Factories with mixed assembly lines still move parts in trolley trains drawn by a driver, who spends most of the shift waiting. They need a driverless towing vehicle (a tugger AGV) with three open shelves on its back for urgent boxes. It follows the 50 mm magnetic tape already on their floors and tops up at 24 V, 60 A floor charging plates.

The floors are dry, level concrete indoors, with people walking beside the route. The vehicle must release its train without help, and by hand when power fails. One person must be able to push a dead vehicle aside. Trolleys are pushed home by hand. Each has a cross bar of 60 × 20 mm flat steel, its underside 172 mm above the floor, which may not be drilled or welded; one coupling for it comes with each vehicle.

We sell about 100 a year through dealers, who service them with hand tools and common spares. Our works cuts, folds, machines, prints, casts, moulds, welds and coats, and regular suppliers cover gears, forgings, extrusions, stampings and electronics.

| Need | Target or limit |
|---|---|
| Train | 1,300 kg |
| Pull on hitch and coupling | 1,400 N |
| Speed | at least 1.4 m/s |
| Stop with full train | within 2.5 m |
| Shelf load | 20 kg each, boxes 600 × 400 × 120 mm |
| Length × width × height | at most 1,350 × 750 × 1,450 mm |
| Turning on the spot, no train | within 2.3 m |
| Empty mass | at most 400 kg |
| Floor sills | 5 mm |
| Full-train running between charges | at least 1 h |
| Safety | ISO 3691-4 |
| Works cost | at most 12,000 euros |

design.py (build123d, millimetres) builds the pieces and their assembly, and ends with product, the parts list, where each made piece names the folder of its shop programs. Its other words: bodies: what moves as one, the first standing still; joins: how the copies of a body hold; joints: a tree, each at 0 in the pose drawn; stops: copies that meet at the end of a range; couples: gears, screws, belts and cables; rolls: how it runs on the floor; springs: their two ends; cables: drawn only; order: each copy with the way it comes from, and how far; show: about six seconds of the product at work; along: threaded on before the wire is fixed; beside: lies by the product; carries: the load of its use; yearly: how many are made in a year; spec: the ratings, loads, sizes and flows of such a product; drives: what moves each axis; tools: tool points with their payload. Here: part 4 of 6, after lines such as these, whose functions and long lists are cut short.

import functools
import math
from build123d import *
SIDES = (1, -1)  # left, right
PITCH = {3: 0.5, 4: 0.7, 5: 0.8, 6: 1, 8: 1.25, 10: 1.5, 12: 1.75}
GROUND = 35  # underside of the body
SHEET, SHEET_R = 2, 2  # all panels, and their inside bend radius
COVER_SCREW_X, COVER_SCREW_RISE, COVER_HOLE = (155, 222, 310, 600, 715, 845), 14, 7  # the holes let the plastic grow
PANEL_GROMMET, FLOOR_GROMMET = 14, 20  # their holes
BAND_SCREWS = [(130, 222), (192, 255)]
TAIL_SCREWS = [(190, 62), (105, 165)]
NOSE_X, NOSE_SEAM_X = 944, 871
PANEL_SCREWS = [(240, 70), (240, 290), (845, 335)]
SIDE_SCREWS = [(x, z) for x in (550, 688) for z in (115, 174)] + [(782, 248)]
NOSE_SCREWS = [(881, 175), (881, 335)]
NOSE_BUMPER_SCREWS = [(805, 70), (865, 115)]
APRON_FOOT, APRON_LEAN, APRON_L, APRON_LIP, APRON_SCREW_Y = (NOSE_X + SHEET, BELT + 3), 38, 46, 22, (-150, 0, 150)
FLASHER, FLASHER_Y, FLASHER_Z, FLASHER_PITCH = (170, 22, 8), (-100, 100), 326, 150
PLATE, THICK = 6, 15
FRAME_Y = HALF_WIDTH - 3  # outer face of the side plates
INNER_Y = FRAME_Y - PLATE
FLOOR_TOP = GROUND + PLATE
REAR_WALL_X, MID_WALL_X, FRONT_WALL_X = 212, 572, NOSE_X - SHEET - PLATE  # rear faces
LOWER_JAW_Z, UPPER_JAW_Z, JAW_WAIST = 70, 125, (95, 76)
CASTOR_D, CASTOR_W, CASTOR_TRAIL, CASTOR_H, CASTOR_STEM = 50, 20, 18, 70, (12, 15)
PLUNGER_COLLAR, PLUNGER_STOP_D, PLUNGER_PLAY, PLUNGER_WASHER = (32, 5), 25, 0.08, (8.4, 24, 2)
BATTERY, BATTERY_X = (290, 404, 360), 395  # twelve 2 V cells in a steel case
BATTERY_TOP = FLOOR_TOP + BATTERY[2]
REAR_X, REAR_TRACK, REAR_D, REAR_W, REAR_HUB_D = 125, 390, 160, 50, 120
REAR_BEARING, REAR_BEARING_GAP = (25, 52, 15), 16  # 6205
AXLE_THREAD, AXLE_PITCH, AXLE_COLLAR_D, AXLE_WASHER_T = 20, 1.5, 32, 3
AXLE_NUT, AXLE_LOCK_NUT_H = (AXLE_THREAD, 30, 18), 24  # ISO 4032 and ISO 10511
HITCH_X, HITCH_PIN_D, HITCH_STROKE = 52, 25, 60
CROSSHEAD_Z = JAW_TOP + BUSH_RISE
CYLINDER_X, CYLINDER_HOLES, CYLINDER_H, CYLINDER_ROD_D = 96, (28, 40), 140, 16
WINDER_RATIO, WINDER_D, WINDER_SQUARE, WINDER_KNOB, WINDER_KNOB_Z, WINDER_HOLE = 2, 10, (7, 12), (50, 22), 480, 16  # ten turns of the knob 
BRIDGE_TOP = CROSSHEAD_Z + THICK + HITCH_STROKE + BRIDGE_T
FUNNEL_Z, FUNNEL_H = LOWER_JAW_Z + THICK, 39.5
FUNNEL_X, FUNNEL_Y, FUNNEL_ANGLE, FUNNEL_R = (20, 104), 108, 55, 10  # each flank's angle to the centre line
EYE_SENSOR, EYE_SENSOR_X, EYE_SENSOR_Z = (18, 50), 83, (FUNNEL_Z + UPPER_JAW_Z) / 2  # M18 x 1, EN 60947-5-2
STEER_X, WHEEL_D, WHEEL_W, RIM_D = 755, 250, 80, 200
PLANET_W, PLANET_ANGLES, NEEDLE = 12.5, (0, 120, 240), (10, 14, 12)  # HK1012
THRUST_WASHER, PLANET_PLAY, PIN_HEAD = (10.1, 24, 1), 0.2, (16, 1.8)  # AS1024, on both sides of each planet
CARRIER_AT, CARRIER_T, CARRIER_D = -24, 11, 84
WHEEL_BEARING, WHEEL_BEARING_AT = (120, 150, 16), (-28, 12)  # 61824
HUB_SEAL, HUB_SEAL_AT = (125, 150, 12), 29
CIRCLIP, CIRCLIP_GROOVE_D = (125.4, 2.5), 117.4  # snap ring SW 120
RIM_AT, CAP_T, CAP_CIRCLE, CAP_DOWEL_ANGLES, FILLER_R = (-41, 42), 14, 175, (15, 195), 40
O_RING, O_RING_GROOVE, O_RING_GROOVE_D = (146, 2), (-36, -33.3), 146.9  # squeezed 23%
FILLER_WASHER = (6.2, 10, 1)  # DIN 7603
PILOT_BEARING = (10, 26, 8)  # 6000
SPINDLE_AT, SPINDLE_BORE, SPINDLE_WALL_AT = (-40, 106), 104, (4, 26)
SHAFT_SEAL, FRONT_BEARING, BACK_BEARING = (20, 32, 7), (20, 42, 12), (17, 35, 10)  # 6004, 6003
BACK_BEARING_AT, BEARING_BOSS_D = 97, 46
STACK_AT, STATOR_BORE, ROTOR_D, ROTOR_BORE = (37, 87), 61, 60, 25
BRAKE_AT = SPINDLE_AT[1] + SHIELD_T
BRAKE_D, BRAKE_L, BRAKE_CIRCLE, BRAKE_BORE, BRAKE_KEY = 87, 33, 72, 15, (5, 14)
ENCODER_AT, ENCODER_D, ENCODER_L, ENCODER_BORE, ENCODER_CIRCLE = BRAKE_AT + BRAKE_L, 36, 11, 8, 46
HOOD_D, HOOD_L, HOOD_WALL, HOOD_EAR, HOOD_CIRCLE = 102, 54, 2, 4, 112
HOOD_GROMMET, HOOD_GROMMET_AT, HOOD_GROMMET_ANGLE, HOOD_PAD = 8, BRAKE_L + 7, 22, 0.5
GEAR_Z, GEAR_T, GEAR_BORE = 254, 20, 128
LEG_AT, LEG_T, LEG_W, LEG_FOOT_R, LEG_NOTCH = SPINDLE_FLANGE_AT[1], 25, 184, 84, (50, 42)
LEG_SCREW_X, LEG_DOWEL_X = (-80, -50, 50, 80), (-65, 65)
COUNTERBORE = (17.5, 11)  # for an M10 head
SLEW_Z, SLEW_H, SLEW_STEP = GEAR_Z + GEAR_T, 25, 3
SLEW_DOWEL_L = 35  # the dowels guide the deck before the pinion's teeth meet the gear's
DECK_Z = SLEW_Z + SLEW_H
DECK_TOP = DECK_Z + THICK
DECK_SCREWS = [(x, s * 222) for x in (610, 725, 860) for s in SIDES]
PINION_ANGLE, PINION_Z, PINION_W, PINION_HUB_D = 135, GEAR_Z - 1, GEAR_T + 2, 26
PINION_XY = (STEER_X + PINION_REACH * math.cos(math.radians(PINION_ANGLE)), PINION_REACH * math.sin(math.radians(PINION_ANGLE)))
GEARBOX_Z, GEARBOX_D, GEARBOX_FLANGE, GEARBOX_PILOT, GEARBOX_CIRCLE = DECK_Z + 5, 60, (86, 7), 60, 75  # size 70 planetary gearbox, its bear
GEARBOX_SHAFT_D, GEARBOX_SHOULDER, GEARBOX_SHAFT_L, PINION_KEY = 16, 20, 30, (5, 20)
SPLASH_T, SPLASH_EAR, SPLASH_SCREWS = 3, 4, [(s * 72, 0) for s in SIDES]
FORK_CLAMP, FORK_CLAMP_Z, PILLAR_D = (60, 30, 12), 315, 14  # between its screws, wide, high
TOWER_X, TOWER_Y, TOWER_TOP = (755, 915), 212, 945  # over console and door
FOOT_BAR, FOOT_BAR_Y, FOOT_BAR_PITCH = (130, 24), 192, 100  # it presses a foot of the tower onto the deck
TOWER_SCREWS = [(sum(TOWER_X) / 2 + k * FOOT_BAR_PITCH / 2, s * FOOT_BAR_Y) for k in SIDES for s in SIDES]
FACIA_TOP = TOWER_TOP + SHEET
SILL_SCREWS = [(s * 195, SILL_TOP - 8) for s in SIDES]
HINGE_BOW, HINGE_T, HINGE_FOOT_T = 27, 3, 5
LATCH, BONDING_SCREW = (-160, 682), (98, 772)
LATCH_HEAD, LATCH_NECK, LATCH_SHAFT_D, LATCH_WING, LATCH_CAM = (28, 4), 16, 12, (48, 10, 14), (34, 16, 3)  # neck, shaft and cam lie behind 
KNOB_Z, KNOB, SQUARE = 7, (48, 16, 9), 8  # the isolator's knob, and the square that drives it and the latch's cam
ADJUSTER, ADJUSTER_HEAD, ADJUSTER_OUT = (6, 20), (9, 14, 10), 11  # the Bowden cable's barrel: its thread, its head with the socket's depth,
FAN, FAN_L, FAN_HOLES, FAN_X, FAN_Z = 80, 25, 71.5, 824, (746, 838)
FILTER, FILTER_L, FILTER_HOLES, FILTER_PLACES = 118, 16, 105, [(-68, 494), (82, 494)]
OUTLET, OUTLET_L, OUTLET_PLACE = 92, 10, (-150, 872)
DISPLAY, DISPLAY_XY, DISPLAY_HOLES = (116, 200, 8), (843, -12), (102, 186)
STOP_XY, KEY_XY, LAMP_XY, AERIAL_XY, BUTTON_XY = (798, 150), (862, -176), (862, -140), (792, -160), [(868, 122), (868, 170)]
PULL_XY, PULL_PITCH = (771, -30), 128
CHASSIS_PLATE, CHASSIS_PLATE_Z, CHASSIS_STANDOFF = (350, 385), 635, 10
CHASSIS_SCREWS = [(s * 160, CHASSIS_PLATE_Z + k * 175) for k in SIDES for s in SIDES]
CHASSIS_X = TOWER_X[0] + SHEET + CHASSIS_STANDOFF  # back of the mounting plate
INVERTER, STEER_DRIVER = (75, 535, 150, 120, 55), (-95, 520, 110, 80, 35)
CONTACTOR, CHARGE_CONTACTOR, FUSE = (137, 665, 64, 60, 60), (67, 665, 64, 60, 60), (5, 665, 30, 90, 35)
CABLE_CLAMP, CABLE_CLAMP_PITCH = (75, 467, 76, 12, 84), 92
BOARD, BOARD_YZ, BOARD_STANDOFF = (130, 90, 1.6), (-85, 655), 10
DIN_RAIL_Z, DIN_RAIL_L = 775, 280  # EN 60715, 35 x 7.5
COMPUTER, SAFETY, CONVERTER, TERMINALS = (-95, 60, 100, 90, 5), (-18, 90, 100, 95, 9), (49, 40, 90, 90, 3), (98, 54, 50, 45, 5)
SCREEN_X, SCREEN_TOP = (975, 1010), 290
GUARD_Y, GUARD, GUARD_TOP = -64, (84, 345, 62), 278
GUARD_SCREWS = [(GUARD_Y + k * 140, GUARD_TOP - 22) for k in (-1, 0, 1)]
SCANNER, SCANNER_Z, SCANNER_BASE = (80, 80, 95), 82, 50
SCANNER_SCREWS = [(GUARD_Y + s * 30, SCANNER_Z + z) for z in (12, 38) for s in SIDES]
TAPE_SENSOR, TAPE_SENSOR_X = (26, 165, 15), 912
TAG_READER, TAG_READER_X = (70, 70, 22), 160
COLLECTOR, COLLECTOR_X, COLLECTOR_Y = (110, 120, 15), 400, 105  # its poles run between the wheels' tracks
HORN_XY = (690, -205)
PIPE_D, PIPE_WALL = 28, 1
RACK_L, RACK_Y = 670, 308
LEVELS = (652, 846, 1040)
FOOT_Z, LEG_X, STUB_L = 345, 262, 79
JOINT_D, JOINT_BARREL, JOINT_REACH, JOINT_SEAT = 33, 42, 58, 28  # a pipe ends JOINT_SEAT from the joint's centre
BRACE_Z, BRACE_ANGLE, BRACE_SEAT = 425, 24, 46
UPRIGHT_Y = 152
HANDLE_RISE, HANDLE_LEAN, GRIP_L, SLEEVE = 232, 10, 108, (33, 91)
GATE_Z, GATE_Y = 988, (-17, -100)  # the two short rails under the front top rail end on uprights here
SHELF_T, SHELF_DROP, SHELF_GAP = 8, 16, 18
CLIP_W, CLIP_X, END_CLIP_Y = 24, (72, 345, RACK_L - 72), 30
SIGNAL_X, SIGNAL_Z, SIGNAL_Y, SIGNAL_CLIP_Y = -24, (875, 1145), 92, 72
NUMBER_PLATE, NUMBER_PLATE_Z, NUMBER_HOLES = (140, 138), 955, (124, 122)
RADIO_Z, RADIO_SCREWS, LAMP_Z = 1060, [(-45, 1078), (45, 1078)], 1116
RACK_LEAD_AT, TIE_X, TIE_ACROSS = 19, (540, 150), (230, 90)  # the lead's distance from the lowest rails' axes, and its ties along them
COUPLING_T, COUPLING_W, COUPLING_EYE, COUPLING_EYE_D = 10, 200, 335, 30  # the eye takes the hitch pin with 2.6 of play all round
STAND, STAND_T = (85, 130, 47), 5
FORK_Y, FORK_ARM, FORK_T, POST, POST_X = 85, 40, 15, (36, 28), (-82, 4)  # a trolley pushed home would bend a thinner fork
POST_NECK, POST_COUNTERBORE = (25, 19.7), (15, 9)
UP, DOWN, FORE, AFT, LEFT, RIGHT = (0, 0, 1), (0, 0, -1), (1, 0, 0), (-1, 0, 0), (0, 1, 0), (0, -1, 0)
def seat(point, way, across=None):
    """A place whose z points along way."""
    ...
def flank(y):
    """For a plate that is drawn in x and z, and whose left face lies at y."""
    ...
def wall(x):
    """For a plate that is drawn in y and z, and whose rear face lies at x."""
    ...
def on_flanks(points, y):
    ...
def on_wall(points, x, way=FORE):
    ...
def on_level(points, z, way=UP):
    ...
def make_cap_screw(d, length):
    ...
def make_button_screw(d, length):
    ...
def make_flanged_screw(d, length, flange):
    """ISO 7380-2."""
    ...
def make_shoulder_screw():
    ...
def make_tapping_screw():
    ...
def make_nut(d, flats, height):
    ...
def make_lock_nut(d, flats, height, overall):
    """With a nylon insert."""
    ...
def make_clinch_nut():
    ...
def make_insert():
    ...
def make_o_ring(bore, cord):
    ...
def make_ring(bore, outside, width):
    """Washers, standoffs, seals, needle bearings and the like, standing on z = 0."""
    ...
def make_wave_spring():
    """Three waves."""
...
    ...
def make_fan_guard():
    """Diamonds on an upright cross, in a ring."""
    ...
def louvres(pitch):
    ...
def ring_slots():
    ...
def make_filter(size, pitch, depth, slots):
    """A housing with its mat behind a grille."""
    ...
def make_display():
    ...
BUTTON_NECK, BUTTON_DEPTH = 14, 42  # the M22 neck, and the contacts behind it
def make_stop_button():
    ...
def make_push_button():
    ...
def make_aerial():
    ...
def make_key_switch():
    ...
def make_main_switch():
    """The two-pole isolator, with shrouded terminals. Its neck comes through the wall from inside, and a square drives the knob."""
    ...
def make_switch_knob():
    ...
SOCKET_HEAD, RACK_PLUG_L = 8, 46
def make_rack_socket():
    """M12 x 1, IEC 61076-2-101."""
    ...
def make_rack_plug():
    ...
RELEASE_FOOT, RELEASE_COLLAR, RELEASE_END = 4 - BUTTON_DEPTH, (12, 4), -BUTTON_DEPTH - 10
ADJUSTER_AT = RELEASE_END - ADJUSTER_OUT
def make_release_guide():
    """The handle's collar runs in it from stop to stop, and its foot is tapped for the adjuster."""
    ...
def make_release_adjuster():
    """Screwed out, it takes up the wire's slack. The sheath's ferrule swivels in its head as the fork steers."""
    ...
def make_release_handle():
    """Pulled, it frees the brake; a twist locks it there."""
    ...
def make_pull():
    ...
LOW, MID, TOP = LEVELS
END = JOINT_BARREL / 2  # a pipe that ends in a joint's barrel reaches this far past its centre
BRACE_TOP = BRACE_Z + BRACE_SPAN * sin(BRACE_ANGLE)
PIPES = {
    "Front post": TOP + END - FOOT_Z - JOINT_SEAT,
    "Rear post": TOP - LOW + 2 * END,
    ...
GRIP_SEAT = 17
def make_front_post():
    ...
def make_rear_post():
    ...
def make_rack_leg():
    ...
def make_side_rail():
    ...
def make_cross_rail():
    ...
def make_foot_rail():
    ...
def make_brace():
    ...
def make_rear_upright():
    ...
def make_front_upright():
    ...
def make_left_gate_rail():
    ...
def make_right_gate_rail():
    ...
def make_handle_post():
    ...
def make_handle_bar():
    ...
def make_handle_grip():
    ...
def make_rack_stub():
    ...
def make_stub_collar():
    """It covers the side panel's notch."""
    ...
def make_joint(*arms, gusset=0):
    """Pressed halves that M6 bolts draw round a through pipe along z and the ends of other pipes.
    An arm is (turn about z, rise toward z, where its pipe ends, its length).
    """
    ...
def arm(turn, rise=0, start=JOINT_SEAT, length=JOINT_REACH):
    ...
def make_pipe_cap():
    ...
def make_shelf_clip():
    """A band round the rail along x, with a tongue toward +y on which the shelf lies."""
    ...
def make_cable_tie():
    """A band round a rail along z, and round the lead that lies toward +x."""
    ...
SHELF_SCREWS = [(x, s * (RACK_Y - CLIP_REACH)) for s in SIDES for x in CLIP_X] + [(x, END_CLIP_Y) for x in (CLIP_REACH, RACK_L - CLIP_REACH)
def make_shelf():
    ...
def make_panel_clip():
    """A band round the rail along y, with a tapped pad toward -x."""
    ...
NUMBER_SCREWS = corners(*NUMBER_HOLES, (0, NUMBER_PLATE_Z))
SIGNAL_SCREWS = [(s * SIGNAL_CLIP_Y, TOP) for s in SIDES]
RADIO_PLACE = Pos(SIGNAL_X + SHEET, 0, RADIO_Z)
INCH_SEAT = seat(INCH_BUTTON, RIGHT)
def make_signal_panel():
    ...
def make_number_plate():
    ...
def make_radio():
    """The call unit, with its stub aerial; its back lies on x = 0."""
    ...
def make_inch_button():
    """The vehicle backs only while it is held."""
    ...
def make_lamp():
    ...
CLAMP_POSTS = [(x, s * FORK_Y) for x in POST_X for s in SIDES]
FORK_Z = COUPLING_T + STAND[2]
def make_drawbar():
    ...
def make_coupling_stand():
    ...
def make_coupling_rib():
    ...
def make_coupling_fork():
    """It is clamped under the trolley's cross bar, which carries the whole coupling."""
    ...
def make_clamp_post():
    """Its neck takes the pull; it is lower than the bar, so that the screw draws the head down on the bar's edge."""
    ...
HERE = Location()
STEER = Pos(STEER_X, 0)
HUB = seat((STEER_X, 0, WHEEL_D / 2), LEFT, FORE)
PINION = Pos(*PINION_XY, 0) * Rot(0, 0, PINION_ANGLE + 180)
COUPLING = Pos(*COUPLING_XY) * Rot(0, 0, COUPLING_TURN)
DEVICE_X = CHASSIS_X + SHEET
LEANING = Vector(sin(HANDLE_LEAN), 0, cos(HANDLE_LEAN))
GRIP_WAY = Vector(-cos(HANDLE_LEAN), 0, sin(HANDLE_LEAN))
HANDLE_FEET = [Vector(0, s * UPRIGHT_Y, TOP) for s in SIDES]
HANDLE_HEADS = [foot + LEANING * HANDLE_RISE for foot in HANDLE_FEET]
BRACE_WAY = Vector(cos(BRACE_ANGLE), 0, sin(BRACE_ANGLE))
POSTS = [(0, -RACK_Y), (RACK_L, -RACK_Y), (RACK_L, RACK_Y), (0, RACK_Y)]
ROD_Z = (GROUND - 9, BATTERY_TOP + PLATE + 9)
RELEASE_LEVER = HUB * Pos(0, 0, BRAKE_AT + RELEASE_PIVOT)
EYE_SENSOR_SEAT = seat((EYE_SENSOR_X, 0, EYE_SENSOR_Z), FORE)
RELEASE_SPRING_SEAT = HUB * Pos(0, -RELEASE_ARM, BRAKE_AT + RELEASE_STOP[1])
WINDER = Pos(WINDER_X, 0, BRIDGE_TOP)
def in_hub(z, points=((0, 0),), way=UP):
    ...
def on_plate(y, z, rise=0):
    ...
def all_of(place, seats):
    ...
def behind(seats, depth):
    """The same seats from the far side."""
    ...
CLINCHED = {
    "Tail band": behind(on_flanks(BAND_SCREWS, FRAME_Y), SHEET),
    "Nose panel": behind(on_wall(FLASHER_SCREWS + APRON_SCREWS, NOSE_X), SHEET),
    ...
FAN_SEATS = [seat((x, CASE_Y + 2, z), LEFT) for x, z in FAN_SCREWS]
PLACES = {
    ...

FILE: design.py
    "Cap pin": in_hub(CAP_AT, PLANET_PINS),
    "Cap dowel": in_hub(CAP_AT + 2, CAP_DOWELS),
    "Cap screw": in_hub(CAP_AT, CAP_SCREWS, DOWN),
    "Tyre screw": in_hub(TYRE_FLANGE_AT, TYRE_SCREWS, DOWN),
    "Spindle screw": in_hub(LEG_AT + LEG_T, SPINDLE_SCREWS),
    "Shield screw": in_hub(BRAKE_AT, SHIELD_SCREWS),
    "Brake screw": in_hub(ENCODER_AT, BRAKE_SCREWS),
    "Encoder screw": in_hub(ENCODER_AT + 2, ENCODER_SCREWS),
    "Hood screw": in_hub(BRAKE_AT + HOOD_EAR, HOOD_SCREWS),
    "Ring gear pin": [HUB * s * Pos(0, 0, -RING_PIN[1]) for s in RING_PIN_SEATS],
    "Hood grommet": all_of(HUB * Pos(0, 0, BRAKE_AT), HOOD_GROMMET_SEATS),
    "Splash screw": all_of(STEER, on_level(SPLASH_SCREWS, GEAR_Z - SPLASH_EAR, DOWN)),
    "Pillar insert": all_of(STEER, on_level(FORK_CLAMP_SCREWS, FORK_CLAMP_Z)),
    "Fork clamp screw": all_of(STEER, on_level(FORK_CLAMP_SCREWS, FORK_CLAMP_Z + FORK_CLAMP[2])),
    "Leg screw": all_of(STEER, on_level([(x, LEG_Y) for x in LEG_SCREW_X], SLEW_Z - COUNTERBORE[1])),
    "Leg dowel": all_of(STEER, on_level(LEG_DOWELS, GEAR_Z - 11)),
    "Inner ring screw": all_of(STEER, on_level(SLEW_INNER_SCREWS, DECK_Z - SLEW_STEP - COUNTERBORE[1])),
    "Outer ring screw": all_of(STEER, on_level(SLEW_OUTER_SCREWS, DECK_TOP)),
    "Ring dowel": all_of(STEER, on_level(SLEW_DOWELS, DECK_Z - 11)),
    "Gearbox screw": all_of(Pos(*PINION_XY), on_level(GEARBOX_SCREWS, GEARBOX_Z + GEARBOX_FLANGE[1])),
    "Deck screw": on_level(DECK_SCREWS, DECK_TOP),
    "Foot bar": [Pos(sum(TOWER_X) / 2, s * FOOT_BAR_Y, DECK_TOP + SHEET) for s in SIDES],
    "Tower screw": on_level(TOWER_SCREWS, DECK_TOP + SHEET + PLATE),
    "Contactor": [on_plate(*device[:2]) for device in (CONTACTOR, CHARGE_CONTACTOR)],
    "Plate standoff": on_wall(CHASSIS_SCREWS, CASE_X[0]),
    "Plate screw": on_wall(CHASSIS_SCREWS, DEVICE_X),
    "Device screw": on_wall(DEVICE_SCREWS, DEVICE_X + DEVICE_FLANGE),
    "Rail screw": on_wall(DIN_RAIL_SCREWS, DEVICE_X + 1),
    "Board standoff": on_wall(BOARD_SCREWS, CHASSIS_X),
    "Board screw": on_wall(BOARD_SCREWS, CHASSIS_X + BOARD_STANDOFF + BOARD[2]),
    "Fan": [seat((FAN_X, CASE_Y - SHEET, z), RIGHT, FORE) for z in FAN_Z],
    "Fan guard": [seat((FAN_X, CASE_Y, z), LEFT, FORE) for z in FAN_Z],
    "Fan screw": FAN_SEATS,
    "Fan nut": behind(FAN_SEATS, 2 + SHEET + FAN_L),
    "Door filter": [seat((TOWER_X[1], y, z), FORE, LEFT) for y, z in FILTER_PLACES],
    "Filter screw": on_wall(FILTER_SCREWS, TOWER_X[1] + 4),
    "Rear filter screw": on_wall(OUTLET_SCREWS, CASE_X[0] - 4, AFT),
    "Sill screw": on_wall(SILL_SCREWS, TOWER_X[1]),
    "Hinge block": HINGES,
    "Hinge arm": HINGES,
    "Hinge screw": HINGE_SCREW_SEATS,
    "Door screw": DOOR_SCREW_SEATS,
    "Console screw": CONSOLE_SEATS,
    "Display screw": on_level(DISPLAY_SCREWS + PULL_SCREWS, TOWER_TOP - SHEET, DOWN),
    "Push button": on_level(BUTTON_XY, FACIA_TOP),
    "Ring nut": on_level(CONSOLE_BUTTONS, TOWER_TOP - SHEET, DOWN) + [ISOLATOR_SEAT] + behind([SOCKET_SEAT, RELEASE_SEAT, LATCH_SEAT], SHEET),
    "Side panel": [flank(SKIN_Y), flank(-FRAME_Y)],
    "Panel screw": on_flanks(PANEL_SCREWS + NOSE_SCREWS, SKIN_Y),
    "Side screw": on_flanks(SIDE_SCREWS, SKIN_Y),
    "Bumper screw": on_flanks(TAIL_SCREWS + NOSE_BUMPER_SCREWS, SKIN_Y),
    "Band screw": on_flanks(BAND_SCREWS, SKIN_Y),
    "Cover screw": cover_seats(COVER_SCREW_X),
    "Apron screw": on_wall(APRON_SCREWS, APRON_FOOT[0]),
    "Slope screw": slope_seats(),
    "Flasher": [seat((NOSE_X, y, FLASHER_Z), FORE, LEFT) for y in FLASHER_Y],
    "Flasher screw": on_wall(FLASHER_SCREWS, NOSE_X + FLASHER[2]),
    "Floor grommet": on_level(FLOOR_CABLE_HOLES, FLOOR_TOP),
    "Panel grommet": on_wall([NOSE_CABLE_HOLE], NOSE_X) + on_level([GUARD_CABLE_HOLE], GUARD_TOP),
    "Bracket screw": BRACKET_SEATS,
    "Scanner panel screw": SCREEN_SEATS,
    "Guard screw": on_wall(GUARD_SCREWS, SCREEN_X[1] - SHEET, AFT),
    "Scanner screw": on_wall(SCANNER_SCREWS, SCREEN_X[1] - SHEET, AFT),
    "Rack stub": on_flanks([(x, FOOT_Z) for x in FOOT_X], FRAME_Y),
    "Stub collar": on_flanks([(x, FOOT_Z) for x in FOOT_X], SKIN_Y),
    "Stub screw": [seat((x, s * INNER_Y, FOOT_Z), (0, -s, 0)) for s in SIDES for x in FOOT_X],
    "Foot joint": [seat((x, s * RACK_Y, FOOT_Z), RIGHT, way) for s in SIDES for x, way in zip(FOOT_X, (FORE, UP))],
    "Foot rail": [seat((LEG_X + JOINT_SEAT, s * RACK_Y, FOOT_Z), FORE) for s in SIDES],
    "Rack leg": [Pos(LEG_X, s * RACK_Y, FOOT_Z + JOINT_SEAT) for s in SIDES],
    "Front post": [Pos(RACK_L, s * RACK_Y, FOOT_Z + JOINT_SEAT) for s in SIDES],
    "Rear post": [Pos(0, s * RACK_Y, LOW - END) for s in SIDES],
    "Brace": [seat(Vector(LEG_X, s * RACK_Y, BRACE_Z) + BRACE_WAY * BRACE_SEAT, BRACE_WAY) for s in SIDES],
    "Brace joint": [p for s in SIDES for p in (Pos(LEG_X, s * RACK_Y, BRACE_Z), seat((RACK_L, s * RACK_Y, BRACE_TOP), DOWN, AFT))],
    "Leg joint": [seat((LEG_X, s * RACK_Y, LOW), AFT, DOWN) for s in SIDES],
    "Corner joint": [Pos(x, y, z) * Rot(0, 0, 90 * k) for z in LEVELS for k, (x, y) in enumerate(POSTS)],
    "Side rail": [seat((JOINT_SEAT, s * RACK_Y, z), FORE) for z in LEVELS for s in SIDES],
    "Cross rail": [seat((x, JOINT_SEAT - RACK_Y, z), LEFT) for z in LEVELS for x in (0, RACK_L)],
    "Side clip": [Pos(x, s * RACK_Y, z) * Rot(0, 0, 90 + 90 * s) for z in LEVELS for s in SIDES for x in CLIP_X],
    "End clip": [Pos(x, END_CLIP_Y, z) * Rot(0, 0, turn) for z in LEVELS for x, turn in ((0, -90), (RACK_L, 90))],
    "Shelf": [Pos(RACK_L / 2, 0, z - SHELF_DROP) for z in LEVELS],
    "Shelf screw": [place for z in LEVELS for place in on_level(SHELF_SCREWS, z - SHELF_DROP - 2, DOWN)],
    "Upright joint": [seat(p, LEFT, UP) for p in [(0, s * UPRIGHT_Y, LOW) for s in SIDES] + [(RACK_L, y, MID) for y in GATE_Y]],
    "Cross joint": [seat((0, s * UPRIGHT_Y, MID), LEFT, UP) for s in SIDES],
    "Rear upright": [Pos(0, s * UPRIGHT_Y, z + JOINT_SEAT) for z in (LOW, MID) for s in SIDES],
    "Front upright": [Pos(RACK_L, y, MID + JOINT_SEAT) for y in GATE_Y],
    "Gate joint": [Pos(RACK_L, y, GATE_Z) * Rot(0, 0, turn) for s, end in zip(SIDES, GATE_Y) for y, turn in ((s * RACK_Y, -90 * s), (end, 90 * s))],
    "Handle foot": [seat(p, LEFT, DOWN) for p in HANDLE_FEET],
    "Handle post": [seat(p + LEANING * JOINT_SEAT, LEANING) for p in HANDLE_FEET],
    "Handle head": [seat(p, LEFT, -LEANING) for p in HANDLE_HEADS],
    "Handle grip": [seat(p + GRIP_WAY * GRIP_SEAT, GRIP_WAY) for p in HANDLE_HEADS],
    "Pipe cap": on_level(POSTS, TOP + END) + on_level([(0, s * RACK_Y) for s in SIDES], LOW - END, DOWN)
    + [seat(p + Vector(0, s * END, 0), (0, s, 0)) for s, p in zip(SIDES, HANDLE_HEADS)],
    "Yellow cap": on_level([(RACK_L, y) for y in GATE_Y], GATE_Z + END) + [seat(p + GRIP_WAY * (GRIP_SEAT + GRIP_L), GRIP_WAY) for p in HANDLE_HEADS],
    "Panel clip": [Pos(0, y, z) for y, z in SIGNAL_SCREWS],
    "Signal screw": on_wall(SIGNAL_SCREWS + RADIO_SCREWS, SIGNAL_X, AFT),
    "Number screw": on_wall(NUMBER_SCREWS, SIGNAL_X - SHEET, AFT),
    "Cable tie": [seat((x, RACK_Y, LOW), FORE, LEFT) for x in TIE_X] + [seat((0, y, LOW), LEFT, AFT) for y in TIE_ACROSS],
    "Clamp post": all_of(COUPLING, on_level(CLAMP_POSTS, FORK_Z + FORK_T)),
    "Post screw": all_of(COUPLING, on_level(CLAMP_POSTS, FORK_Z + FORK_T + POST[1] - POST_COUNTERBORE[1])),
}


def copies(piece, name):
    return [place * piece for place in PLACES[name]]


if __name__ == "__main__":
    assembly = Compound(children=[
        Pos(0, 0, GROUND) * make_floor(),  # Floor-1
        *copies(make_side_plate(), "Side plate"),  # Side plate
        wall(REAR_WALL_X) * make_rear_wall(),  # Rear wall-1
        wall(MID_WALL_X) * make_mid_wall(),  # Mid wall-1
        wall(FRONT_WALL_X) * make_front_wall(),  # Front wall-1
        *copies(make_ledge(), "Ledge"),  # Ledge
        *copies(make_cover_rail(), "Cover rail"),  # Cover rail
        *copies(make_cheek(), "Cheek"),  # Cheek
        Pos(0, 0, LOWER_JAW_Z) * make_lower_jaw(),  # Lower jaw-1
        Pos(0, 0, UPPER_JAW_Z) * make_upper_jaw(),  # Upper jaw-1
        *copies(make_battery_angle(), "Battery angle"),  # Battery angle
        *copies(make_battery_stop(), "Battery stop"),  # Battery stop
        *copies(make_castor_bracket(), "Castor bracket"),  # Castor bracket
        *copies(make_castor_guide(), "Castor guide"),  # Castor guide
        *copies(make_cap_screw(5, 16), "Guide screw"),  # Guide screw
        *copies(make_castor_plunger(), "Castor plunger"),  # Castor plunger
        *copies(make_castor_spring(), "Castor spring"),  # Castor spring
        *copies(make_ring(*PLUNGER_WASHER), "Plunger washer"),  # Plunger washer
        *copies(make_cap_screw(8, 16), "Plunger screw"),  # Plunger screw
        *copies(make_castor_head(), "Castor head"),  # Castor head
        *copies(make_castor_fork(), "Castor fork"),  # Castor fork
        *copies(make_castor_wheel(), "Castor wheel"),  # Castor wheel
        Pos(BATTERY_X, 0, FLOOR_TOP) * make_battery(),  # Battery-1
        Pos(BATTERY_X, 0, FLOOR_TOP) * POLE_SEATS[0] * make_pole_fuse(),  # Main fuse-1
        PLUG_SEAT * make_battery_plug(),  # Battery plug-1
        *copies(make_button_screw(5, 35), "Plug screw"),  # Plug screw
        *copies(make_lock_nut(5, 8, 4.7, 6.2), "Plug nut"),  # Plug nut
        Pos(BATTERY_X, 0, BATTERY_TOP) * make_battery_strap(),  # Battery strap-1
        *copies(make_rod(6, ROD_Z[1] - ROD_Z[0]), "Tie rod"),  # Tie rod
        *copies(make_lock_nut(6, 10, 5.2, 7), "Tie nut"),  # Tie nut
        *copies(make_rear_hub(), "Rear hub"),  # Rear hub
        *copies(make_tyre(REAR_D, REAR_HUB_D, REAR_W), "Rear tyre"),  # Rear tyre
        *copies(make_tyre_band(REAR_HUB_D, REAR_W), "Rear tyre band"),  # Rear tyre band
        *copies(make_rear_axle(), "Rear axle"),  # Rear axle

        *copies(make_rear_spacer(), "Rear spacer"),  # Rear spacer
        *copies(make_inner_ring(REAR_BEARING), "Rear bearing inner"),  # Rear bearing inner
        *copies(make_outer_ring(REAR_BEARING), "Rear bearing outer"),  # Rear bearing outer
        *copies(make_ring(21, 37, AXLE_WASHER_T), "Axle washer"),  # Axle washer
        *copies(make_nut(*AXLE_NUT), "Wheel nut"),  # Wheel nut
        *copies(make_lock_nut(*AXLE_NUT, AXLE_LOCK_NUT_H), "Axle nut"),  # Axle nut
        Pos(0, 0, FUNNEL_Z) * make_hitch_funnel(),  # Hitch funnel-1
        *copies(make_cap_screw(8, 40), "Funnel screw"),  # Funnel screw
        EYE_SENSOR_SEAT * make_pin(*EYE_SENSOR),  # Eye sensor-1
        seat((FUNNEL_X[1], 0, EYE_SENSOR_Z), FORE) * make_nut(EYE_SENSOR[0], 24, 4),  # Sensor nut-1
        *copies(make_hitch_bush(), "Hitch bush"),  # Hitch bush
        Pos(HITCH_X, 0, HITCH_PIN_TOP) * make_hitch_pin(),  # Hitch pin-1
        Pos(HITCH_X, 0, CROSSHEAD_Z) * make_crosshead(),  # Crosshead-1
        seat((CYLINDER_X, 0, CROSSHEAD_Z), DOWN) * make_cap_screw(8, 25),  # Crosshead screw-1
        Pos(HITCH_X, 0, CROSSHEAD_Z + THICK) * make_shoulder_screw(),  # Shoulder screw-1
        HERE * make_hitch_bridge(),  # Hitch bridge-1
        *copies(make_cap_screw(6, 16), "Bridge screw"),  # Bridge screw
        Pos(CYLINDER_X, 0, BRIDGE_TOP) * make_hitch_cylinder(),  # Hitch cylinder-1
        Pos(CYLINDER_X, 0, CROSSHEAD_Z + THICK) * make_hitch_rod(),  # Hitch rod-1
        Pos(CYLINDER_X, 0, BRIDGE_TOP) * make_hitch_screw(),  # Hitch screw-1
        WINDER * make_hitch_spindle(),  # Hitch spindle-1
        WINDER * Pos(0, 0, WINDER_TOP) * make_hitch_knob(),  # Hitch knob-1
        WINDER * Pos(0, 0, WINDER_TOP + WINDER_SQUARE[1] + 3) * make_button_screw(4, 10),  # Hitch knob screw-1
        *copies(make_cap_screw(5, 12), "Cylinder screw"),  # Cylinder screw
        Pos(COLLECTOR_X, COLLECTOR_Y, GROUND) * make_collector(),  # Charging collector-1
        Pos(TAPE_SENSOR_X, 0, GROUND) * make_floor_sensor(TAPE_SENSOR, [(0, y) for _, y in TAPE_SCREWS]),  # Tape sensor-1
        Pos(TAG_READER_X, 0, LOWER_JAW_Z) * make_floor_sensor(TAG_READER, [(0, y) for _, y in TAG_SCREWS]),  # Tag reader-1
        *copies(make_cap_screw(5, 16), "Sensor screw"),  # Sensor screw
        *copies(make_cap_screw(5, 25), "Reader screw"),  # Reader screw
        *copies(make_grommet(FLOOR_GROMMET, PLATE), "Floor grommet"),  # Floor grommet
        *copies(make_grommet(PANEL_GROMMET, SHEET), "Panel grommet"),  # Panel grommet
        HUB * make_spindle(),  # Spindle-1
        HUB * make_ring_gear(),  # Ring gear-1
        *copies(make_pin(*RING_PIN), "Ring gear pin"),  # Ring gear pin
        HUB * make_stator(),  # Stator-1
        HUB * Pos(0, 0, STACK_AT[0]) * make_ring(ROTOR_BORE, ROTOR_D, STACK_AT[1] - STACK_AT[0]),  # Rotor-1
        HUB * make_motor_shaft(),  # Motor shaft-1
        HUB * make_input_sun(),  # Input sun-1
        HUB * make_output_sun(),  # Output sun-1
        HUB * Pos(0, 0, CARRIER_AT) * make_carrier(),  # Carrier-1
        *copies(make_planet(), "Planet"),  # Planet
        *copies(make_ring(NEEDLE[0] + 0.03, *NEEDLE[1:]), "Needle bearing"),  # Needle bearing
        *copies(make_ring(*THRUST_WASHER), "Thrust washer"),  # Thrust washer
        *copies(make_carrier_pin(), "Carrier pin"),  # Carrier pin
        *copies(make_cap_pin(), "Cap pin"),  # Cap pin
        HUB * Pos(0, 0, SPINDLE_WALL_AT[0]) * make_ring(*SHAFT_SEAL),  # Shaft seal-1
        HUB * Pos(0, 0, FRONT_BEARING_AT) * make_inner_ring(FRONT_BEARING),  # Front bearing inner-1
        HUB * Pos(0, 0, FRONT_BEARING_AT) * make_outer_ring(FRONT_BEARING),  # Front bearing outer-1
        HUB * Pos(0, 0, BACK_BEARING_AT) * make_inner_ring(BACK_BEARING),  # Back bearing inner-1
        HUB * Pos(0, 0, BACK_BEARING_AT) * make_outer_ring(BACK_BEARING),  # Back bearing outer-1
        HUB * Pos(0, 0, WAVE_AT) * make_wave_spring(),  # Wave spring-1
        HUB * Pos(0, 0, RIM_AT[0] - PILOT_BEARING[2]) * make_inner_ring(PILOT_BEARING),  # Pilot bearing inner-1
        HUB * Pos(0, 0, RIM_AT[0] - PILOT_BEARING[2]) * make_outer_ring(PILOT_BEARING),  # Pilot bearing outer-1
        *copies(make_inner_ring(WHEEL_BEARING), "Wheel bearing inner"),  # Wheel bearing inner
        *copies(make_outer_ring(WHEEL_BEARING), "Wheel bearing outer"),  # Wheel bearing outer
        HUB * Pos(0, 0, WHEEL_BEARING_AT[0] - CIRCLIP[1]) * make_circlip(),  # Circlip-1
        HUB * make_bearing_sleeve(),  # Bearing sleeve-1
        HUB * Pos(0, 0, HUB_SEAL_AT) * make_ring(*HUB_SEAL),  # Hub seal-1
        HUB * make_rim(),  # Rim-1
        HUB * make_tyre(WHEEL_D, RIM_D, WHEEL_W),  # Drive tyre-1
        HUB * make_drive_tyre_band(),  # Drive tyre band-1
        *copies(make_cap_screw(8, 20), "Tyre screw"),  # Tyre screw
        HUB * make_hub_cap(),  # Hub cap-1
        *copies(make_pin(8, 24), "Cap dowel"),  # Cap dowel
        *copies(make_cap_screw(8, 25), "Cap screw"),  # Cap screw
        HUB * Pos(0, 0, sum(O_RING_GROOVE) / 2) * make_o_ring(*O_RING),  # Cap seal-1
        HUB * seat((0, -FILLER_R, CAP_AT), DOWN) * make_ring(*FILLER_WASHER),  # Sealing washer-1
        HUB * seat((0, -FILLER_R, CAP_AT - FILLER_WASHER[2]), DOWN) * make_cap_screw(6, 10),  # Filling plug-1
        HUB * make_end_shield(),  # End shield-1
        *copies(make_cap_screw(5, 16), "Shield screw"),  # Shield screw
        HUB * Pos(0, 0, BRAKE_AT) * make_brake(),  # Brake-1
        HUB * Pos(0, 0, BRAKE_AT) * make_brake_disc(),  # Brake disc-1
        RELEASE_LEVER * make_release_lever(),  # Release lever-1
        RELEASE_SPRING_SEAT * make_release_spring(),  # Release spring-1
        HUB * Pos(0, 0, BRAKE_HUB_AT[1]) * make_brake_circlip(),  # Brake circlip-1
        HUB * Pos(0, 0, BRAKE_KEY_AT) * make_key(BRAKE_KEY, BRAKE_BORE / 2),  # Brake key-1
        *copies(make_cap_screw(4, 40), "Brake screw"),  # Brake screw
        HUB * Pos(0, 0, ENCODER_AT) * make_encoder(),  # Encoder-1
        HUB * Pos(0, 0, ENCODER_AT) * make_encoder_hub(),  # Encoder hub-1
        HUB * Pos(0, 0, ENCODER_AT) * ENCODER_SET_SEAT * make_set_screw(3, 3),  # Encoder set screw-1
        *copies(make_cap_screw(3, 8), "Encoder screw"),  # Encoder screw
        HUB * Pos(0, 0, BRAKE_AT) * make_brake_hood(),  # Brake hood-1
        *copies(make_grommet(HOOD_GROMMET, HOOD_WALL), "Hood grommet"),  # Hood grommet
        *copies(make_cap_screw(4, 10), "Hood screw"),  # Hood screw
        HUB * Pos(0, 0, NOTCH_AT) * make_motor_grommet(),  # Motor grommet-1
        HUB * Pos(0, 0, LEG_AT) * make_fork_leg(),  # Fork leg-1
        *copies(make_cap_screw(8, 35), "Spindle screw"),  # Spindle screw
        Pos(STEER_X, 0, GEAR_Z) * make_steering_gear(),  # Steering gear-1
        STEER * make_splash_lid(),  # Splash lid-1
        *copies(make_cap_screw(4, 12), "Splash screw"),  # Splash screw
        *copies(make_insert(), "Pillar insert"),  # Pillar insert
        STEER * Pos(0, 0, FORK_CLAMP_Z) * make_fork_clamp(),  # Fork clamp-1
        *copies(make_cap_screw(4, 20), "Fork clamp screw"),  # Fork clamp screw
        *copies(make_cap_screw(10, 25), "Leg screw"),  # Leg screw
        *copies(make_pin(6, 24), "Leg dowel"),  # Leg dowel
        Pos(STEER_X, 0, SLEW_Z) * make_slew_inner(),  # Slewing ring inner-1
        Pos(STEER_X, 0, SLEW_Z) * make_slew_outer(),  # Slewing ring outer-1
        *copies(make_cap_screw(10, 30), "Inner ring screw"),  # Inner ring screw
        *copies(make_cap_screw(10, 35), "Outer ring screw"),  # Outer ring screw
        *copies(make_pin(8, SLEW_DOWEL_L), "Ring dowel"),  # Ring dowel
        STEER * Pos(*STOP_XY_ON_RING, DECK_Z - SLEW_STEP) * make_cap_screw(8, 12),  # Stop screw-1
        Pos(STEER_X, 0, DECK_Z) * make_deck(),  # Deck-1
        *copies(make_cap_screw(10, 30), "Deck screw"),  # Deck screw
        Pos(*PINION_XY, GEARBOX_Z) * make_steering_motor(),  # Steering motor-1
        PINION * Pos(0, 0, GEARBOX_Z) * make_steering_shaft(),  # Steering shaft-1
        *copies(make_cap_screw(5, 12), "Gearbox screw"),  # Gearbox screw
        PINION * Pos(0, 0, GEARBOX_Z + PINION_KEY_AT) * make_key(PINION_KEY, GEARBOX_SHAFT_D / 2),  # Pinion key-1
        PINION * Pos(0, 0, PINION_Z) * make_pinion(),  # Pinion-1
        PINION * Pos(0, 0, PINION_Z - 2) * make_ring(5.3, 22, 2),  # Pinion washer-1
        PINION * seat((0, 0, PINION_Z - 2), DOWN) * make_cap_screw(5, 16),  # Pinion screw-1
        Pos(*HORN_XY, DECK_TOP) * make_horn(),  # Horn-1
        HERE * make_tower(),  # Tower-1
        *copies(make_foot_bar(), "Foot bar"),  # Foot bar
        *copies(make_cap_screw(8, 20), "Tower screw"),  # Tower screw
        *copies(make_clinch_nut(), "Clinch nut"),  # Clinch nut
        *copies(make_ring(5, 7.1, CHASSIS_STANDOFF), "Plate standoff"),  # Plate standoff
        SOCKET_SEAT * make_rack_socket(),  # Rack socket-1
        SOCKET_SEAT * Pos(0, 0, SOCKET_HEAD) * make_rack_plug(),  # Rack plug-1
        RELEASE_SEAT * make_release_guide(),  # Release guide-1
        RELEASE_SEAT * make_release_handle(),  # Release handle-1
        RELEASE_SEAT * seat((0, 0, ADJUSTER_AT), DOWN) * make_release_adjuster(),  # Release adjuster-1
        RELEASE_SEAT * seat((0, 0, RELEASE_END), DOWN) * make_nut(ADJUSTER[0], 10, 3),  # Adjuster nut-1
        wall(CHASSIS_X) * make_mounting_plate(),  # Mounting plate-1
        *copies(make_button_screw(5, 8), "Plate screw"),  # Plate screw
        on_plate(*INVERTER[:2]) * make_device(INVERTER),  # Traction inverter-1
        on_plate(*STEER_DRIVER[:2]) * make_device(STEER_DRIVER),  # Steering driver-1
        *copies(make_device(CONTACTOR), "Contactor"),  # Contactor
        on_plate(*FUSE[:2]) * make_device(FUSE),  # Charge fuse-1
        on_plate(*CABLE_CLAMP[:2]) * make_cable_clamp(),  # Cable clamp-1
        *copies(make_button_screw(4, 10), "Device screw"),  # Device screw
        on_plate(0, DIN_RAIL_Z) * make_din_rail(),  # Top-hat rail-1
        *copies(make_button_screw(4, 6), "Rail screw"),  # Rail screw
        on_plate(COMPUTER[0], DIN_RAIL_Z) * make_din_module(COMPUTER),  # Route computer-1
        on_plate(SAFETY[0], DIN_RAIL_Z) * make_din_module(SAFETY),  # Safety controller-1
        on_plate(CONVERTER[0], DIN_RAIL_Z) * make_din_module(CONVERTER),  # Converter-1
        on_plate(TERMINALS[0], DIN_RAIL_Z) * make_din_module(TERMINALS),  # Terminal block-1
        *copies(make_ring(3, 4.2, BOARD_STANDOFF), "Board standoff"),  # Board standoff
        on_plate(*BOARD_YZ, BOARD_STANDOFF - SHEET) * make_vehicle_board(),  # Vehicle board-1
        *copies(make_cap_screw(3, 6), "Board screw"),  # Board screw
        *copies(make_fan(), "Fan"),  # Fan
        *copies(make_fan_guard(), "Fan guard"),  # Fan guard
        *copies(make_button_screw(4, 35), "Fan screw"),  # Fan screw
        *copies(make_lock_nut(4, 7, 3.2, 5), "Fan nut"),  # Fan nut
        seat((CASE_X[0], *OUTLET_PLACE), AFT, RIGHT) * make_filter(OUTLET, FAN_HOLES, OUTLET_L, louvres(FAN_HOLES)),  # Rear filter-1
        *copies(make_button_screw(4, 10), "Rear filter screw"),  # Rear filter screw
        HERE * make_sill(),  # Sill-1
        *copies(make_button_screw(4, 8), "Sill screw"),  # Sill screw
        *copies(make_hinge_block(), "Hinge block"),  # Hinge block
        *copies(make_hinge_arm(), "Hinge arm"),  # Hinge arm
        *copies(make_button_screw(4, 8), "Hinge screw"),  # Hinge screw
        HERE * make_door(),  # Door-1
        seat((TOWER_X[1], *BONDING_SCREW), FORE) * make_button_screw(4, 10),  # Bonding screw-1
        seat((CASE_X[1], *BONDING_SCREW), AFT) * make_lock_nut(4, 7, 3.2, 5),  # Bonding nut-1
        *copies(make_button_screw(4, 8), "Door screw"),  # Door screw
        *copies(make_filter(FILTER, FILTER_HOLES, FILTER_L, ring_slots()), "Door filter"),  # Door filter
        *copies(make_button_screw(4, 10), "Filter screw"),  # Filter screw
        LATCH_SEAT * make_latch_housing(),  # Latch housing-1
        LATCH_SEAT * make_latch_wing(),  # Latch wing-1
        LATCH_SEAT * make_latch_cam(),  # Latch cam-1
        LATCH_SEAT * LATCH_TAIL * Pos(0, 0, 0.3) * make_flanged_screw(5, 8, 11.8),  # Latch screw-1
        ISOLATOR_SEAT * make_main_switch(),  # Main switch-1
        ISOLATOR_SEAT * Pos(0, 0, KNOB_Z) * make_switch_knob(),  # Switch knob-1
        ISOLATOR_SEAT * Pos(0, 0, KNOB_Z + KNOB[2] - 3) * make_button_screw(4, 10),  # Knob screw-1
        CONSOLE_PLACE * make_console(),  # Console-1
        CONSOLE_PLACE * Pos(0, 0, SHEET) * make_facia(),  # Facia-1
        *copies(make_button_screw(4, 8), "Console screw"),  # Console screw
        Pos(*DISPLAY_XY, FACIA_TOP) * make_display(),  # Display-1
        Pos(*PULL_XY, FACIA_TOP) * make_pull(),  # Console handle-1
        *copies(make_button_screw(4, 10), "Display screw"),  # Display screw
        Pos(*STOP_XY, FACIA_TOP) * make_ring(22.5, 66, 1),  # Stop disc-1
        Pos(*STOP_XY, FACIA_TOP + 1) * make_stop_button(),  # Stop button-1
        Pos(*KEY_XY, FACIA_TOP) * make_key_switch(),  # Key switch-1
        Pos(*LAMP_XY, FACIA_TOP) * make_push_button(),  # Power lamp-1
        Pos(*AERIAL_XY, FACIA_TOP) * make_aerial(),  # Aerial-1
        *copies(make_push_button(), "Push button"),  # Push button
        *copies(make_nut(22, 27, 6), "Ring nut"),  # Ring nut
        *copies(make_side_panel(), "Side panel"),  # Side panel
        HERE * make_tail_band(),  # Tail band-1
        HERE * make_tail_bumper(),  # Tail bumper-1
        HERE * make_nose_panel(),  # Nose panel-1
        HERE * make_nose_bumper(),  # Nose bumper-1
        *copies(make_button_screw(5, 8), "Panel screw"),  # Panel screw
        *copies(make_button_screw(5, 8), "Side screw"),  # Side screw
        *copies(make_button_screw(5, 8), "Bumper screw"),  # Bumper screw
        *copies(make_button_screw(4, 8), "Band screw"),  # Band screw
        HERE * make_apron(),  # Apron-1
        *copies(make_button_screw(4, 8), "Apron screw"),  # Apron screw
        *copies(make_button_screw(4, 8), "Slope screw"),  # Slope screw
        *copies(make_flasher(), "Flasher"),  # Flasher
        *copies(make_button_screw(4, 14), "Flasher screw"),  # Flasher screw
        HERE * make_tail_cover(),  # Tail cover-1
        HERE * make_battery_lid(),  # Battery lid-1
        HERE * make_cowl(),  # Cowl-1
        *copies(make_flanged_screw(5, 8, 11.8), "Cover screw"),  # Cover screw
        HERE * make_scanner_bracket(),  # Scanner bracket-1
        *copies(make_cap_screw(6, 14), "Bracket screw"),  # Bracket screw
        SCREEN_PLACE * make_scanner_panel(),  # Scanner panel-1
        *copies(make_button_screw(5, 8), "Scanner panel screw"),  # Scanner panel screw
        GUARD_PLACE * make_scanner_guard(),  # Scanner guard-1
        *copies(make_button_screw(4, 8), "Guard screw"),  # Guard screw
        Pos(SCREEN_X[1], GUARD_Y, SCANNER_Z) * make_scanner(),  # Scanner-1
        *copies(make_button_screw(5, 12), "Scanner screw"),  # Scanner screw
        *copies(make_rack_stub(), "Rack stub"),  # Rack stub
        *copies(make_stub_collar(), "Stub collar"),  # Stub collar
        *copies(make_cap_screw(12, 20), "Stub screw"),  # Stub screw
        *copies(make_joint(arm(0), arm(90)), "Foot joint"),  # Foot joint
        *copies(make_foot_rail(), "Foot rail"),  # Foot rail
        *copies(make_rack_leg(), "Rack leg"),  # Rack leg
        *copies(make_front_post(), "Front post"),  # Front post
        *copies(make_rear_post(), "Rear post"),  # Rear post
        *copies(make_brace(), "Brace"),  # Brace
        *copies(make_joint(arm(0, BRACE_ANGLE, BRACE_SEAT, BRACE_SEAT + 36)), "Brace joint"),  # Brace joint
        *copies(make_joint(arm(0, length=100), gusset=90), "Leg joint"),  # Leg joint
        *copies(make_joint(arm(0), arm(90)), "Corner joint"),  # Corner joint
        *copies(make_side_rail(), "Side rail"),  # Side rail
        *copies(make_cross_rail(), "Cross rail"),  # Cross rail
        *copies(make_shelf_clip(), "Side clip"),  # Side clip
        *copies(make_shelf_clip(), "End clip"),  # End clip
        *copies(make_shelf(), "Shelf"),  # Shelf
        *copies(make_tapping_screw(), "Shelf screw"),  # Shelf screw
        *copies(make_joint(arm(0)), "Upright joint"),  # Upright joint
        *copies(make_joint(arm(0), arm(180)), "Cross joint"),  # Cross joint
        *copies(make_rear_upright(), "Rear upright"),  # Rear upright
        *copies(make_front_upright(), "Front upright"),  # Front upright
        *copies(make_joint(arm(0)), "Gate joint"),  # Gate joint
        seat((RACK_L, GATE_Y[0] + JOINT_SEAT, GATE_Z), LEFT) * make_left_gate_rail(),  # Left gate rail-1
        seat((RACK_L, GATE_Y[1] - JOINT_SEAT, GATE_Z), RIGHT) * make_right_gate_rail(),  # Right gate rail-1
        *copies(make_joint(arm(0), arm(180 + HANDLE_LEAN)), "Handle foot"),  # Handle foot
        *copies(make_handle_post(), "Handle post"),  # Handle post
        *copies(make_joint(arm(0), arm(90, 0, GRIP_SEAT, SLEEVE[0])), "Handle head"),  # Handle head
        seat(HANDLE_HEADS[1] - Vector(0, END, 0), LEFT) * make_handle_bar(),  # Handle bar-1
        *copies(make_handle_grip(), "Handle grip"),  # Handle grip
        seat(HANDLE_HEADS[1] + GRIP_WAY * SLEEVE[0], GRIP_WAY) * make_ring(PIPE_D - 0.8, PIPE_D + 4, SLEEVE[1]),  # Grip sleeve-1
        *copies(make_pipe_cap(), "Pipe cap"),  # Pipe cap
        *copies(make_pipe_cap(), "Yellow cap"),  # Yellow cap
        *copies(make_panel_clip(), "Panel clip"),  # Panel clip
        wall(SIGNAL_X) * make_signal_panel(),  # Signal panel-1
        *copies(make_button_screw(4, 8), "Signal screw"),  # Signal screw
        seat((SIGNAL_X, 0, NUMBER_PLATE_Z), AFT, RIGHT) * make_number_plate(),  # Number plate-1
        *copies(make_button_screw(4, 8), "Number screw"),  # Number screw
        RADIO_PLACE * make_radio(),  # Call unit-1
        INCH_SEAT * make_inch_button(),  # Inch button-1
        seat((SIGNAL_X, 0, LAMP_Z), AFT) * make_lamp(),  # Blue lamp-1
        *copies(make_cable_tie(), "Cable tie"),  # Cable tie
        COUPLING * make_drawbar(),  # Drawbar-1
        COUPLING * Pos(0, 0, COUPLING_T) * make_coupling_stand(),  # Coupling stand-1
        COUPLING * Pos(STAND[0], 0, COUPLING_T) * Rot(90, 0, 0) * make_coupling_rib(),  # Coupling rib-1
        COUPLING * Pos(0, 0, FORK_Z) * make_coupling_fork(),  # Coupling fork-1

        *copies(make_clamp_post(), "Clamp post"),  # Clamp post
        *copies(make_cap_screw(8, 30), "Post screw"),  # Post screw
    ])


# ================================================================ Product


def every(*names):
    return [f"{name}-{k + 1}" for name in names for k in range(len(PLACES.get(name, [HERE])))]


def some(name, *numbers):
    return [f"{name}-{k}" for k in numbers]


def clinch_numbers(sheet):
    hosts = [host for host, places in CLINCHED.items() for _ in places]
    return [k for k, host in enumerate(hosts, 1) if host == sheet]


def made(material, finish, *names):
    return {name: {"folder": name.lower().replace(" ", "_"), "material": material, "finish": finish} for name in names}


def bought(sold_as, *names, **more):
    return {name: {"bought": sold_as, **more} for name in names}


def thread(d, start, end, male=False, pitch=None):
    return {"male": male, "d": d, "pitch": pitch or PITCH[d], "from": list(start), "to": list(end)}


def tapped(d, seats, depth):
    return [thread(d, s.position, (s * Pos(0, 0, -depth)).position) for s in seats]


def put(names, way=None, travel=60):
    step = {"put": [names] if isinstance(names, str) else names}
    return {**step, "from": list(way), "travel": travel} if way else step


def by_path(names, *moves):
    """By several straight moves, given from its place outward."""
    return {**put(names), "path": [list(move) for move in moves]}


def screw_in(name, numbers=None, travel=45):
    """Steps that bring screws, nuts or caps in along their own axes."""
    steps = {}
    for k, place in enumerate(PLACES[name], 1):
        if numbers is None or k in numbers:
            way = tuple(round(v, 4) + 0.0 for v in Plane(place).z_dir)
            steps.setdefault(way, []).append(f"{name}-{k}")
    return [put(names, way, travel) for way, names in steps.items()]


def group(name, *steps):
    return {"group": name, "steps": list(steps)}


def joined(kind, host, *guests):
    return [[guest, host, kind] for guest in guests]


def pairs(kind, first, second):
    return [[a, b, kind] for a, b in zip(first, second)]


YELLOW, GREY, BLACK = "#e9c81e paint", "#35363a paint", "#242426 paint"
S235, DC01, GEAR_STEEL, ALLOY = "mild steel S235", "steel DC01", "case-hardening steel 16MnCr5", "alloy steel 42CrMo4"
JOINT_LOOK = dict(finish="#1d1d20 paint", material="steel DC01")
M22_NECK = [thread(22, (0, 0, 0), (0, 0, -BUTTON_NECK), True, 1.5)]
AXLE_THREADS = [thread(AXLE_THREAD, (0, 0, a), (0, 0, b), True, AXLE_PITCH) for a, b in ((AXLE_ENDS[0], AXLE_RELIEFS[0][0]), (AXLE_RELIEFS[1][1], AXLE_ENDS[1]))]
TRACTION_MOTOR = "frameless synchronous motor 104 x 50, 24 V 1200 W, 3.8 Nm at 3000 rpm"
STEERING_MOTOR = "servo motor 24 V 200 W with multi-turn absolute safety encoder and planetary gearbox 25:1, size 70, taper roller output bearings for 3200 N radial"
BRAKE = "spring-applied brake 6 Nm, 24 V 20 W, with armature switch and hand release lever for a Bowden cable"
ENCODER = "hollow-shaft safety encoder 36 mm, 5 V, 1024 sine and cosine periods with commutation tracks"
RELEASE = "pull handle 22 mm with twist lock, break contact and PTFE-lined Bowden cable"
BATTERY_ISOLATOR = "two-pole rotary battery isolator switch 24 V 200 A with shrouded terminals and knob, for a 22 mm hole"
CASTOR = "swivel castor 50 x 20, polyurethane, 100 kg, 70 high, stem M12 x 15"
HINGE = "concealed cabinet hinge, 95 degrees, with stop"
DOOR_LATCH = "quarter-turn latch with wing knob, detent and cam, for a 22 mm hole"
DRIVE_TYRE = "bolt-on tyre 250 x 80, bore 200, six M8 on 175, polyurethane on a flanged steel band"
REAR_TYRE = "press-on tyre 160 x 50, bore 120, polyurethane on a steel band"
HITCH_ACTUATOR = "self-locking electric lead screw actuator 24 V 20 W, 200 N, stroke 65, with adjustable end switches and a hand spindle on its gearbox"

PIECES = {
    **made(S235, GREY, "Floor", "Side plate", "Rear wall", "Mid wall", "Front wall", "Ledge", "Cover rail", "Cheek", "Lower jaw", "Upper jaw", "Battery angle", "Battery stop", "Castor bracket"),
    **made(S235, "zinc steel", "Battery strap", "Crosshead", "Hitch bridge", "Scanner bracket", "Foot bar"),
    **made(S235, "blackened steel", "Deck", "Fork leg", "Rim", "Rear hub", "Rear spacer", "Bearing sleeve"),
    **made(S235, BLACK, "Drawbar", "Coupling stand", "Coupling rib", "Coupling fork"),
    **made(S235, YELLOW, "Rack stub", *PIPES),
    **made(DC01, GREY, "Side panel", "Tail band", "Nose panel", "Apron"),
    **made(DC01, YELLOW, "Tail bumper", "Nose bumper", "Scanner guard"),
    **made(DC01, BLACK, "Tower", "Door", "Sill", "Console", "Scanner panel", "Signal panel"),
    **made("galvanised steel DX51D", "zinc steel", "Mounting plate"),
    **made("aluminium 5052-H32", "white paint", "Number plate"),
    **made("aluminium 5052-H32", "#9a9ca2 paint", "Facia"),
    **made("ABS", "#e6c93c plastic", "Tail cover", "Battery lid", "Cowl"),
    **made("ABS", "#303034 plastic", "Shelf"),
    **made("steel C45", "blackened steel", "Spindle", "Hub cap", "Steering gear", "Clamp post"),
    **made(ALLOY, "steel", "Ring gear", "Carrier", "Motor shaft", "Pinion"),
    **made(ALLOY, "zinc steel", "Hitch pin"),
    **made("steel C45", "zinc steel", "Castor plunger"),
    **made("spring steel", "zinc steel", "Castor spring", "Release spring"),
    "Rear axle": {**made(ALLOY, "blackened steel", "Rear axle")["Rear axle"], "threads": AXLE_THREADS},
    **made(GEAR_STEEL, "steel", "Input sun", "Output sun", "Planet", "Carrier pin", "Cap pin"),
    **made("phosphor bronze", "bronze", "Hitch bush"),
    **made("aluminium 6061-T6", "aluminium", "End shield"),
    **made("PA12", "black plastic", "Brake hood", "Splash lid"),
    **made("acetal (POM)", "black plastic", "Hitch funnel"),
    **made("FR4", "green plastic", "Vehicle board"),
    **bought("sealed lead traction battery 24 V 120 Ah, twelve AGM cells in a steel case", "Battery", finish="#33363a plastic", grams=110000, threads=tapped(8, POLE_SEATS, 14)),
    **bought("battery terminal fuse 58 V 125 A, M8", "Main fuse", finish="red plastic", grams=45, threads=[thread(8, (0, 0, 0), (0, 0, -11), True)]),
    **bought("two-pole battery plug and socket 24 V 160 A, keyed and finger-safe, with grip", "Battery plug", finish="red plastic", grams=260),
    **bought(TRACTION_MOTOR, "Stator", finish="copper", material="steel", grams=2300),
    **bought(TRACTION_MOTOR, "Rotor", finish="steel", material="steel", grams=850),
    **bought(BRAKE, "Brake", finish="blackened steel", material="steel", grams=950, threads=tapped(3, on_level(ENCODER_SCREWS, BRAKE_L), 8)),
    **bought(BRAKE, "Brake disc", finish="steel", material="steel", grams=110),
    **bought(BRAKE, "Release lever", finish="zinc steel", material="steel", grams=35),
    **bought(RELEASE, "Release guide", finish="zinc steel", material="steel", grams=110, threads=[*M22_NECK, *tapped(ADJUSTER[0], [seat((0, 0, RELEASE_END), DOWN)], RELEASE_FOOT - RELEASE_END)]),
    **bought(RELEASE, "Release handle", finish="black plastic", grams=40),
    **bought("Bowden barrel adjuster M6 x 20 with swivel ferrule for a 5 mm sheath", "Release adjuster", finish="nickel", material="brass", threads=[thread(ADJUSTER[0], (0, 0, 0), (0, 0, -ADJUSTER[1]), True)]),
    **bought(ENCODER, "Encoder", finish="black plastic", grams=35),
    **bought(ENCODER, "Encoder hub", finish="aluminium", material="aluminium", grams=5, threads=tapped(3, [ENCODER_SET_SEAT], 3)),
    **bought(STEERING_MOTOR, "Steering motor", finish="black paint", material="aluminium", grams=2900),
    **bought(STEERING_MOTOR, "Steering shaft", finish="steel", material="steel", grams=210, threads=tapped(5, [seat((0, 0, -GEARBOX_SHOULDER - GEARBOX_SHAFT_L), DOWN)], 15)),
    **bought("sealed four-point slewing bearing 140 x 250 x 25", "Slewing ring inner", finish="steel", material="steel", grams=2100,
             threads=tapped(8, on_level([STOP_XY_ON_RING], SLEW_H - SLEW_STEP), 16)),
    **bought("sealed four-point slewing bearing 140 x 250 x 25", "Slewing ring outer", finish="steel", material="steel", grams=3400,
             threads=tapped(10, on_level(SLEW_OUTER_SCREWS, SLEW_H), SLEW_H - SLEW_STEP)),
    **bought(HITCH_ACTUATOR, "Hitch cylinder", finish="aluminium", material="aluminium", grams=750),
    **bought(HITCH_ACTUATOR, "Hitch rod", finish="steel", material="steel", grams=120, threads=tapped(8, [seat((0, 0, 0), DOWN)], 20)),
    **bought(HITCH_ACTUATOR, "Hitch screw", finish="steel", material="steel"),
    **bought(HITCH_ACTUATOR, "Hitch spindle", finish="steel", material="steel", threads=tapped(4, [Pos(0, 0, WINDER_TOP + WINDER_SQUARE[1])], 10)),
    **bought("round hand knob 50 with a square hole 7", "Hitch knob", finish="black plastic", grams=30),
    **bought(CASTOR, "Castor head", finish="zinc steel", material="steel", threads=[thread(CASTOR_STEM[0], (0, 0, CASTOR_H), (0, 0, CASTOR_H + CASTOR_STEM[1]), True)]),
    **bought(CASTOR, "Castor fork", finish="zinc steel", material="steel"),
    **bought(CASTOR, "Castor wheel", finish="#b5652a plastic", material="TPU", grams=70),
    **bought("flanged linear plain bearing 20 x 32 x 80, square flange 42, dry-running liner", "Castor guide", finish="aluminium", material="aluminium", grams=120),
    **bought(HINGE, "Hinge block", finish="zinc steel", material="steel", threads=tapped(4, BLOCK_SEATS, HINGE_FOOT_T)),
    **bought(HINGE, "Hinge arm", finish="zinc steel", material="steel", threads=tapped(4, ARM_SEATS, HINGE_FOOT_T)),
    **bought(DOOR_LATCH, "Latch housing", finish="black paint", material="zinc", threads=[thread(22, (0, 0, 0), (0, 0, 1 - LATCH_NECK), True, 1.5)]),
    **bought(DOOR_LATCH, "Latch wing", finish="black paint", material="zinc", threads=tapped(5, [LATCH_TAIL], 10)),
    **bought(DOOR_LATCH, "Latch cam", finish="zinc steel", material="steel"),
    **bought(DRIVE_TYRE, "Drive tyre", finish="#b5652a plastic", material="TPU", grams=1400),
    **bought(DRIVE_TYRE, "Drive tyre band", finish="steel", material="steel", grams=3400),
    **bought(REAR_TYRE, "Rear tyre", finish="#b5652a plastic", material="TPU", grams=410),
    **bought(REAR_TYRE, "Rear tyre band", finish="steel", material="steel", grams=770),
    **bought("BEARING 6205", "Rear bearing inner", "Rear bearing outer"),
    **bought("BEARING 6004", "Front bearing inner", "Front bearing outer"),
    **bought("BEARING 6003", "Back bearing inner", "Back bearing outer"),
    **bought("BEARING 6000", "Pilot bearing inner", "Pilot bearing outer"),
    **bought("ball bearing 61824 C3, 120 x 150 x 16", "Wheel bearing inner", finish="steel", material="steel", grams=230),
    **bought("ball bearing 61824 C3, 120 x 150 x 16", "Wheel bearing outer", finish="steel", material="steel", grams=380),
    **bought("needle bearing HK1012, 10 x 14 x 12", "Needle bearing", finish="steel", material="steel", grams=5),
    **bought("hardened thrust washer AS1024, 10 x 24 x 1", "Thrust washer", finish="steel", material="bearing steel 100Cr6"),
    **bought("wave spring washer for a 35 mm bearing, 100 N", "Wave spring", finish="blackened steel", material="spring steel", flexible=True),
    **bought("radial shaft seal 20 x 32 x 7", "Shaft seal", finish="black rubber", material="rubber NBR", grams=7),
    **bought("radial shaft seal 125 x 150 x 12", "Hub seal", finish="black rubber", material="rubber NBR", grams=85),
    **bought("snap ring circlip SW 120, flat wire 4 x 2.5", "Circlip", finish="blackened steel", material="spring steel", flexible=True),
    **bought("circlip DIN 471 15 x 1", "Brake circlip", finish="blackened steel", material="spring steel", flexible=True),
    **bought("parallel key DIN 6885 5 x 5 x 14", "Brake key", finish="steel", material="steel"),
    **bought("parallel key DIN 6885 5 x 5 x 20", "Pinion key", finish="steel", material="steel"),
    **bought("large washer 5.3 x 22 x 2", "Pinion washer", finish="zinc steel", material="steel"),
    **bought("large washer ISO 7093, 8.4 x 24 x 2", "Plunger washer", finish="zinc steel", material="steel"),
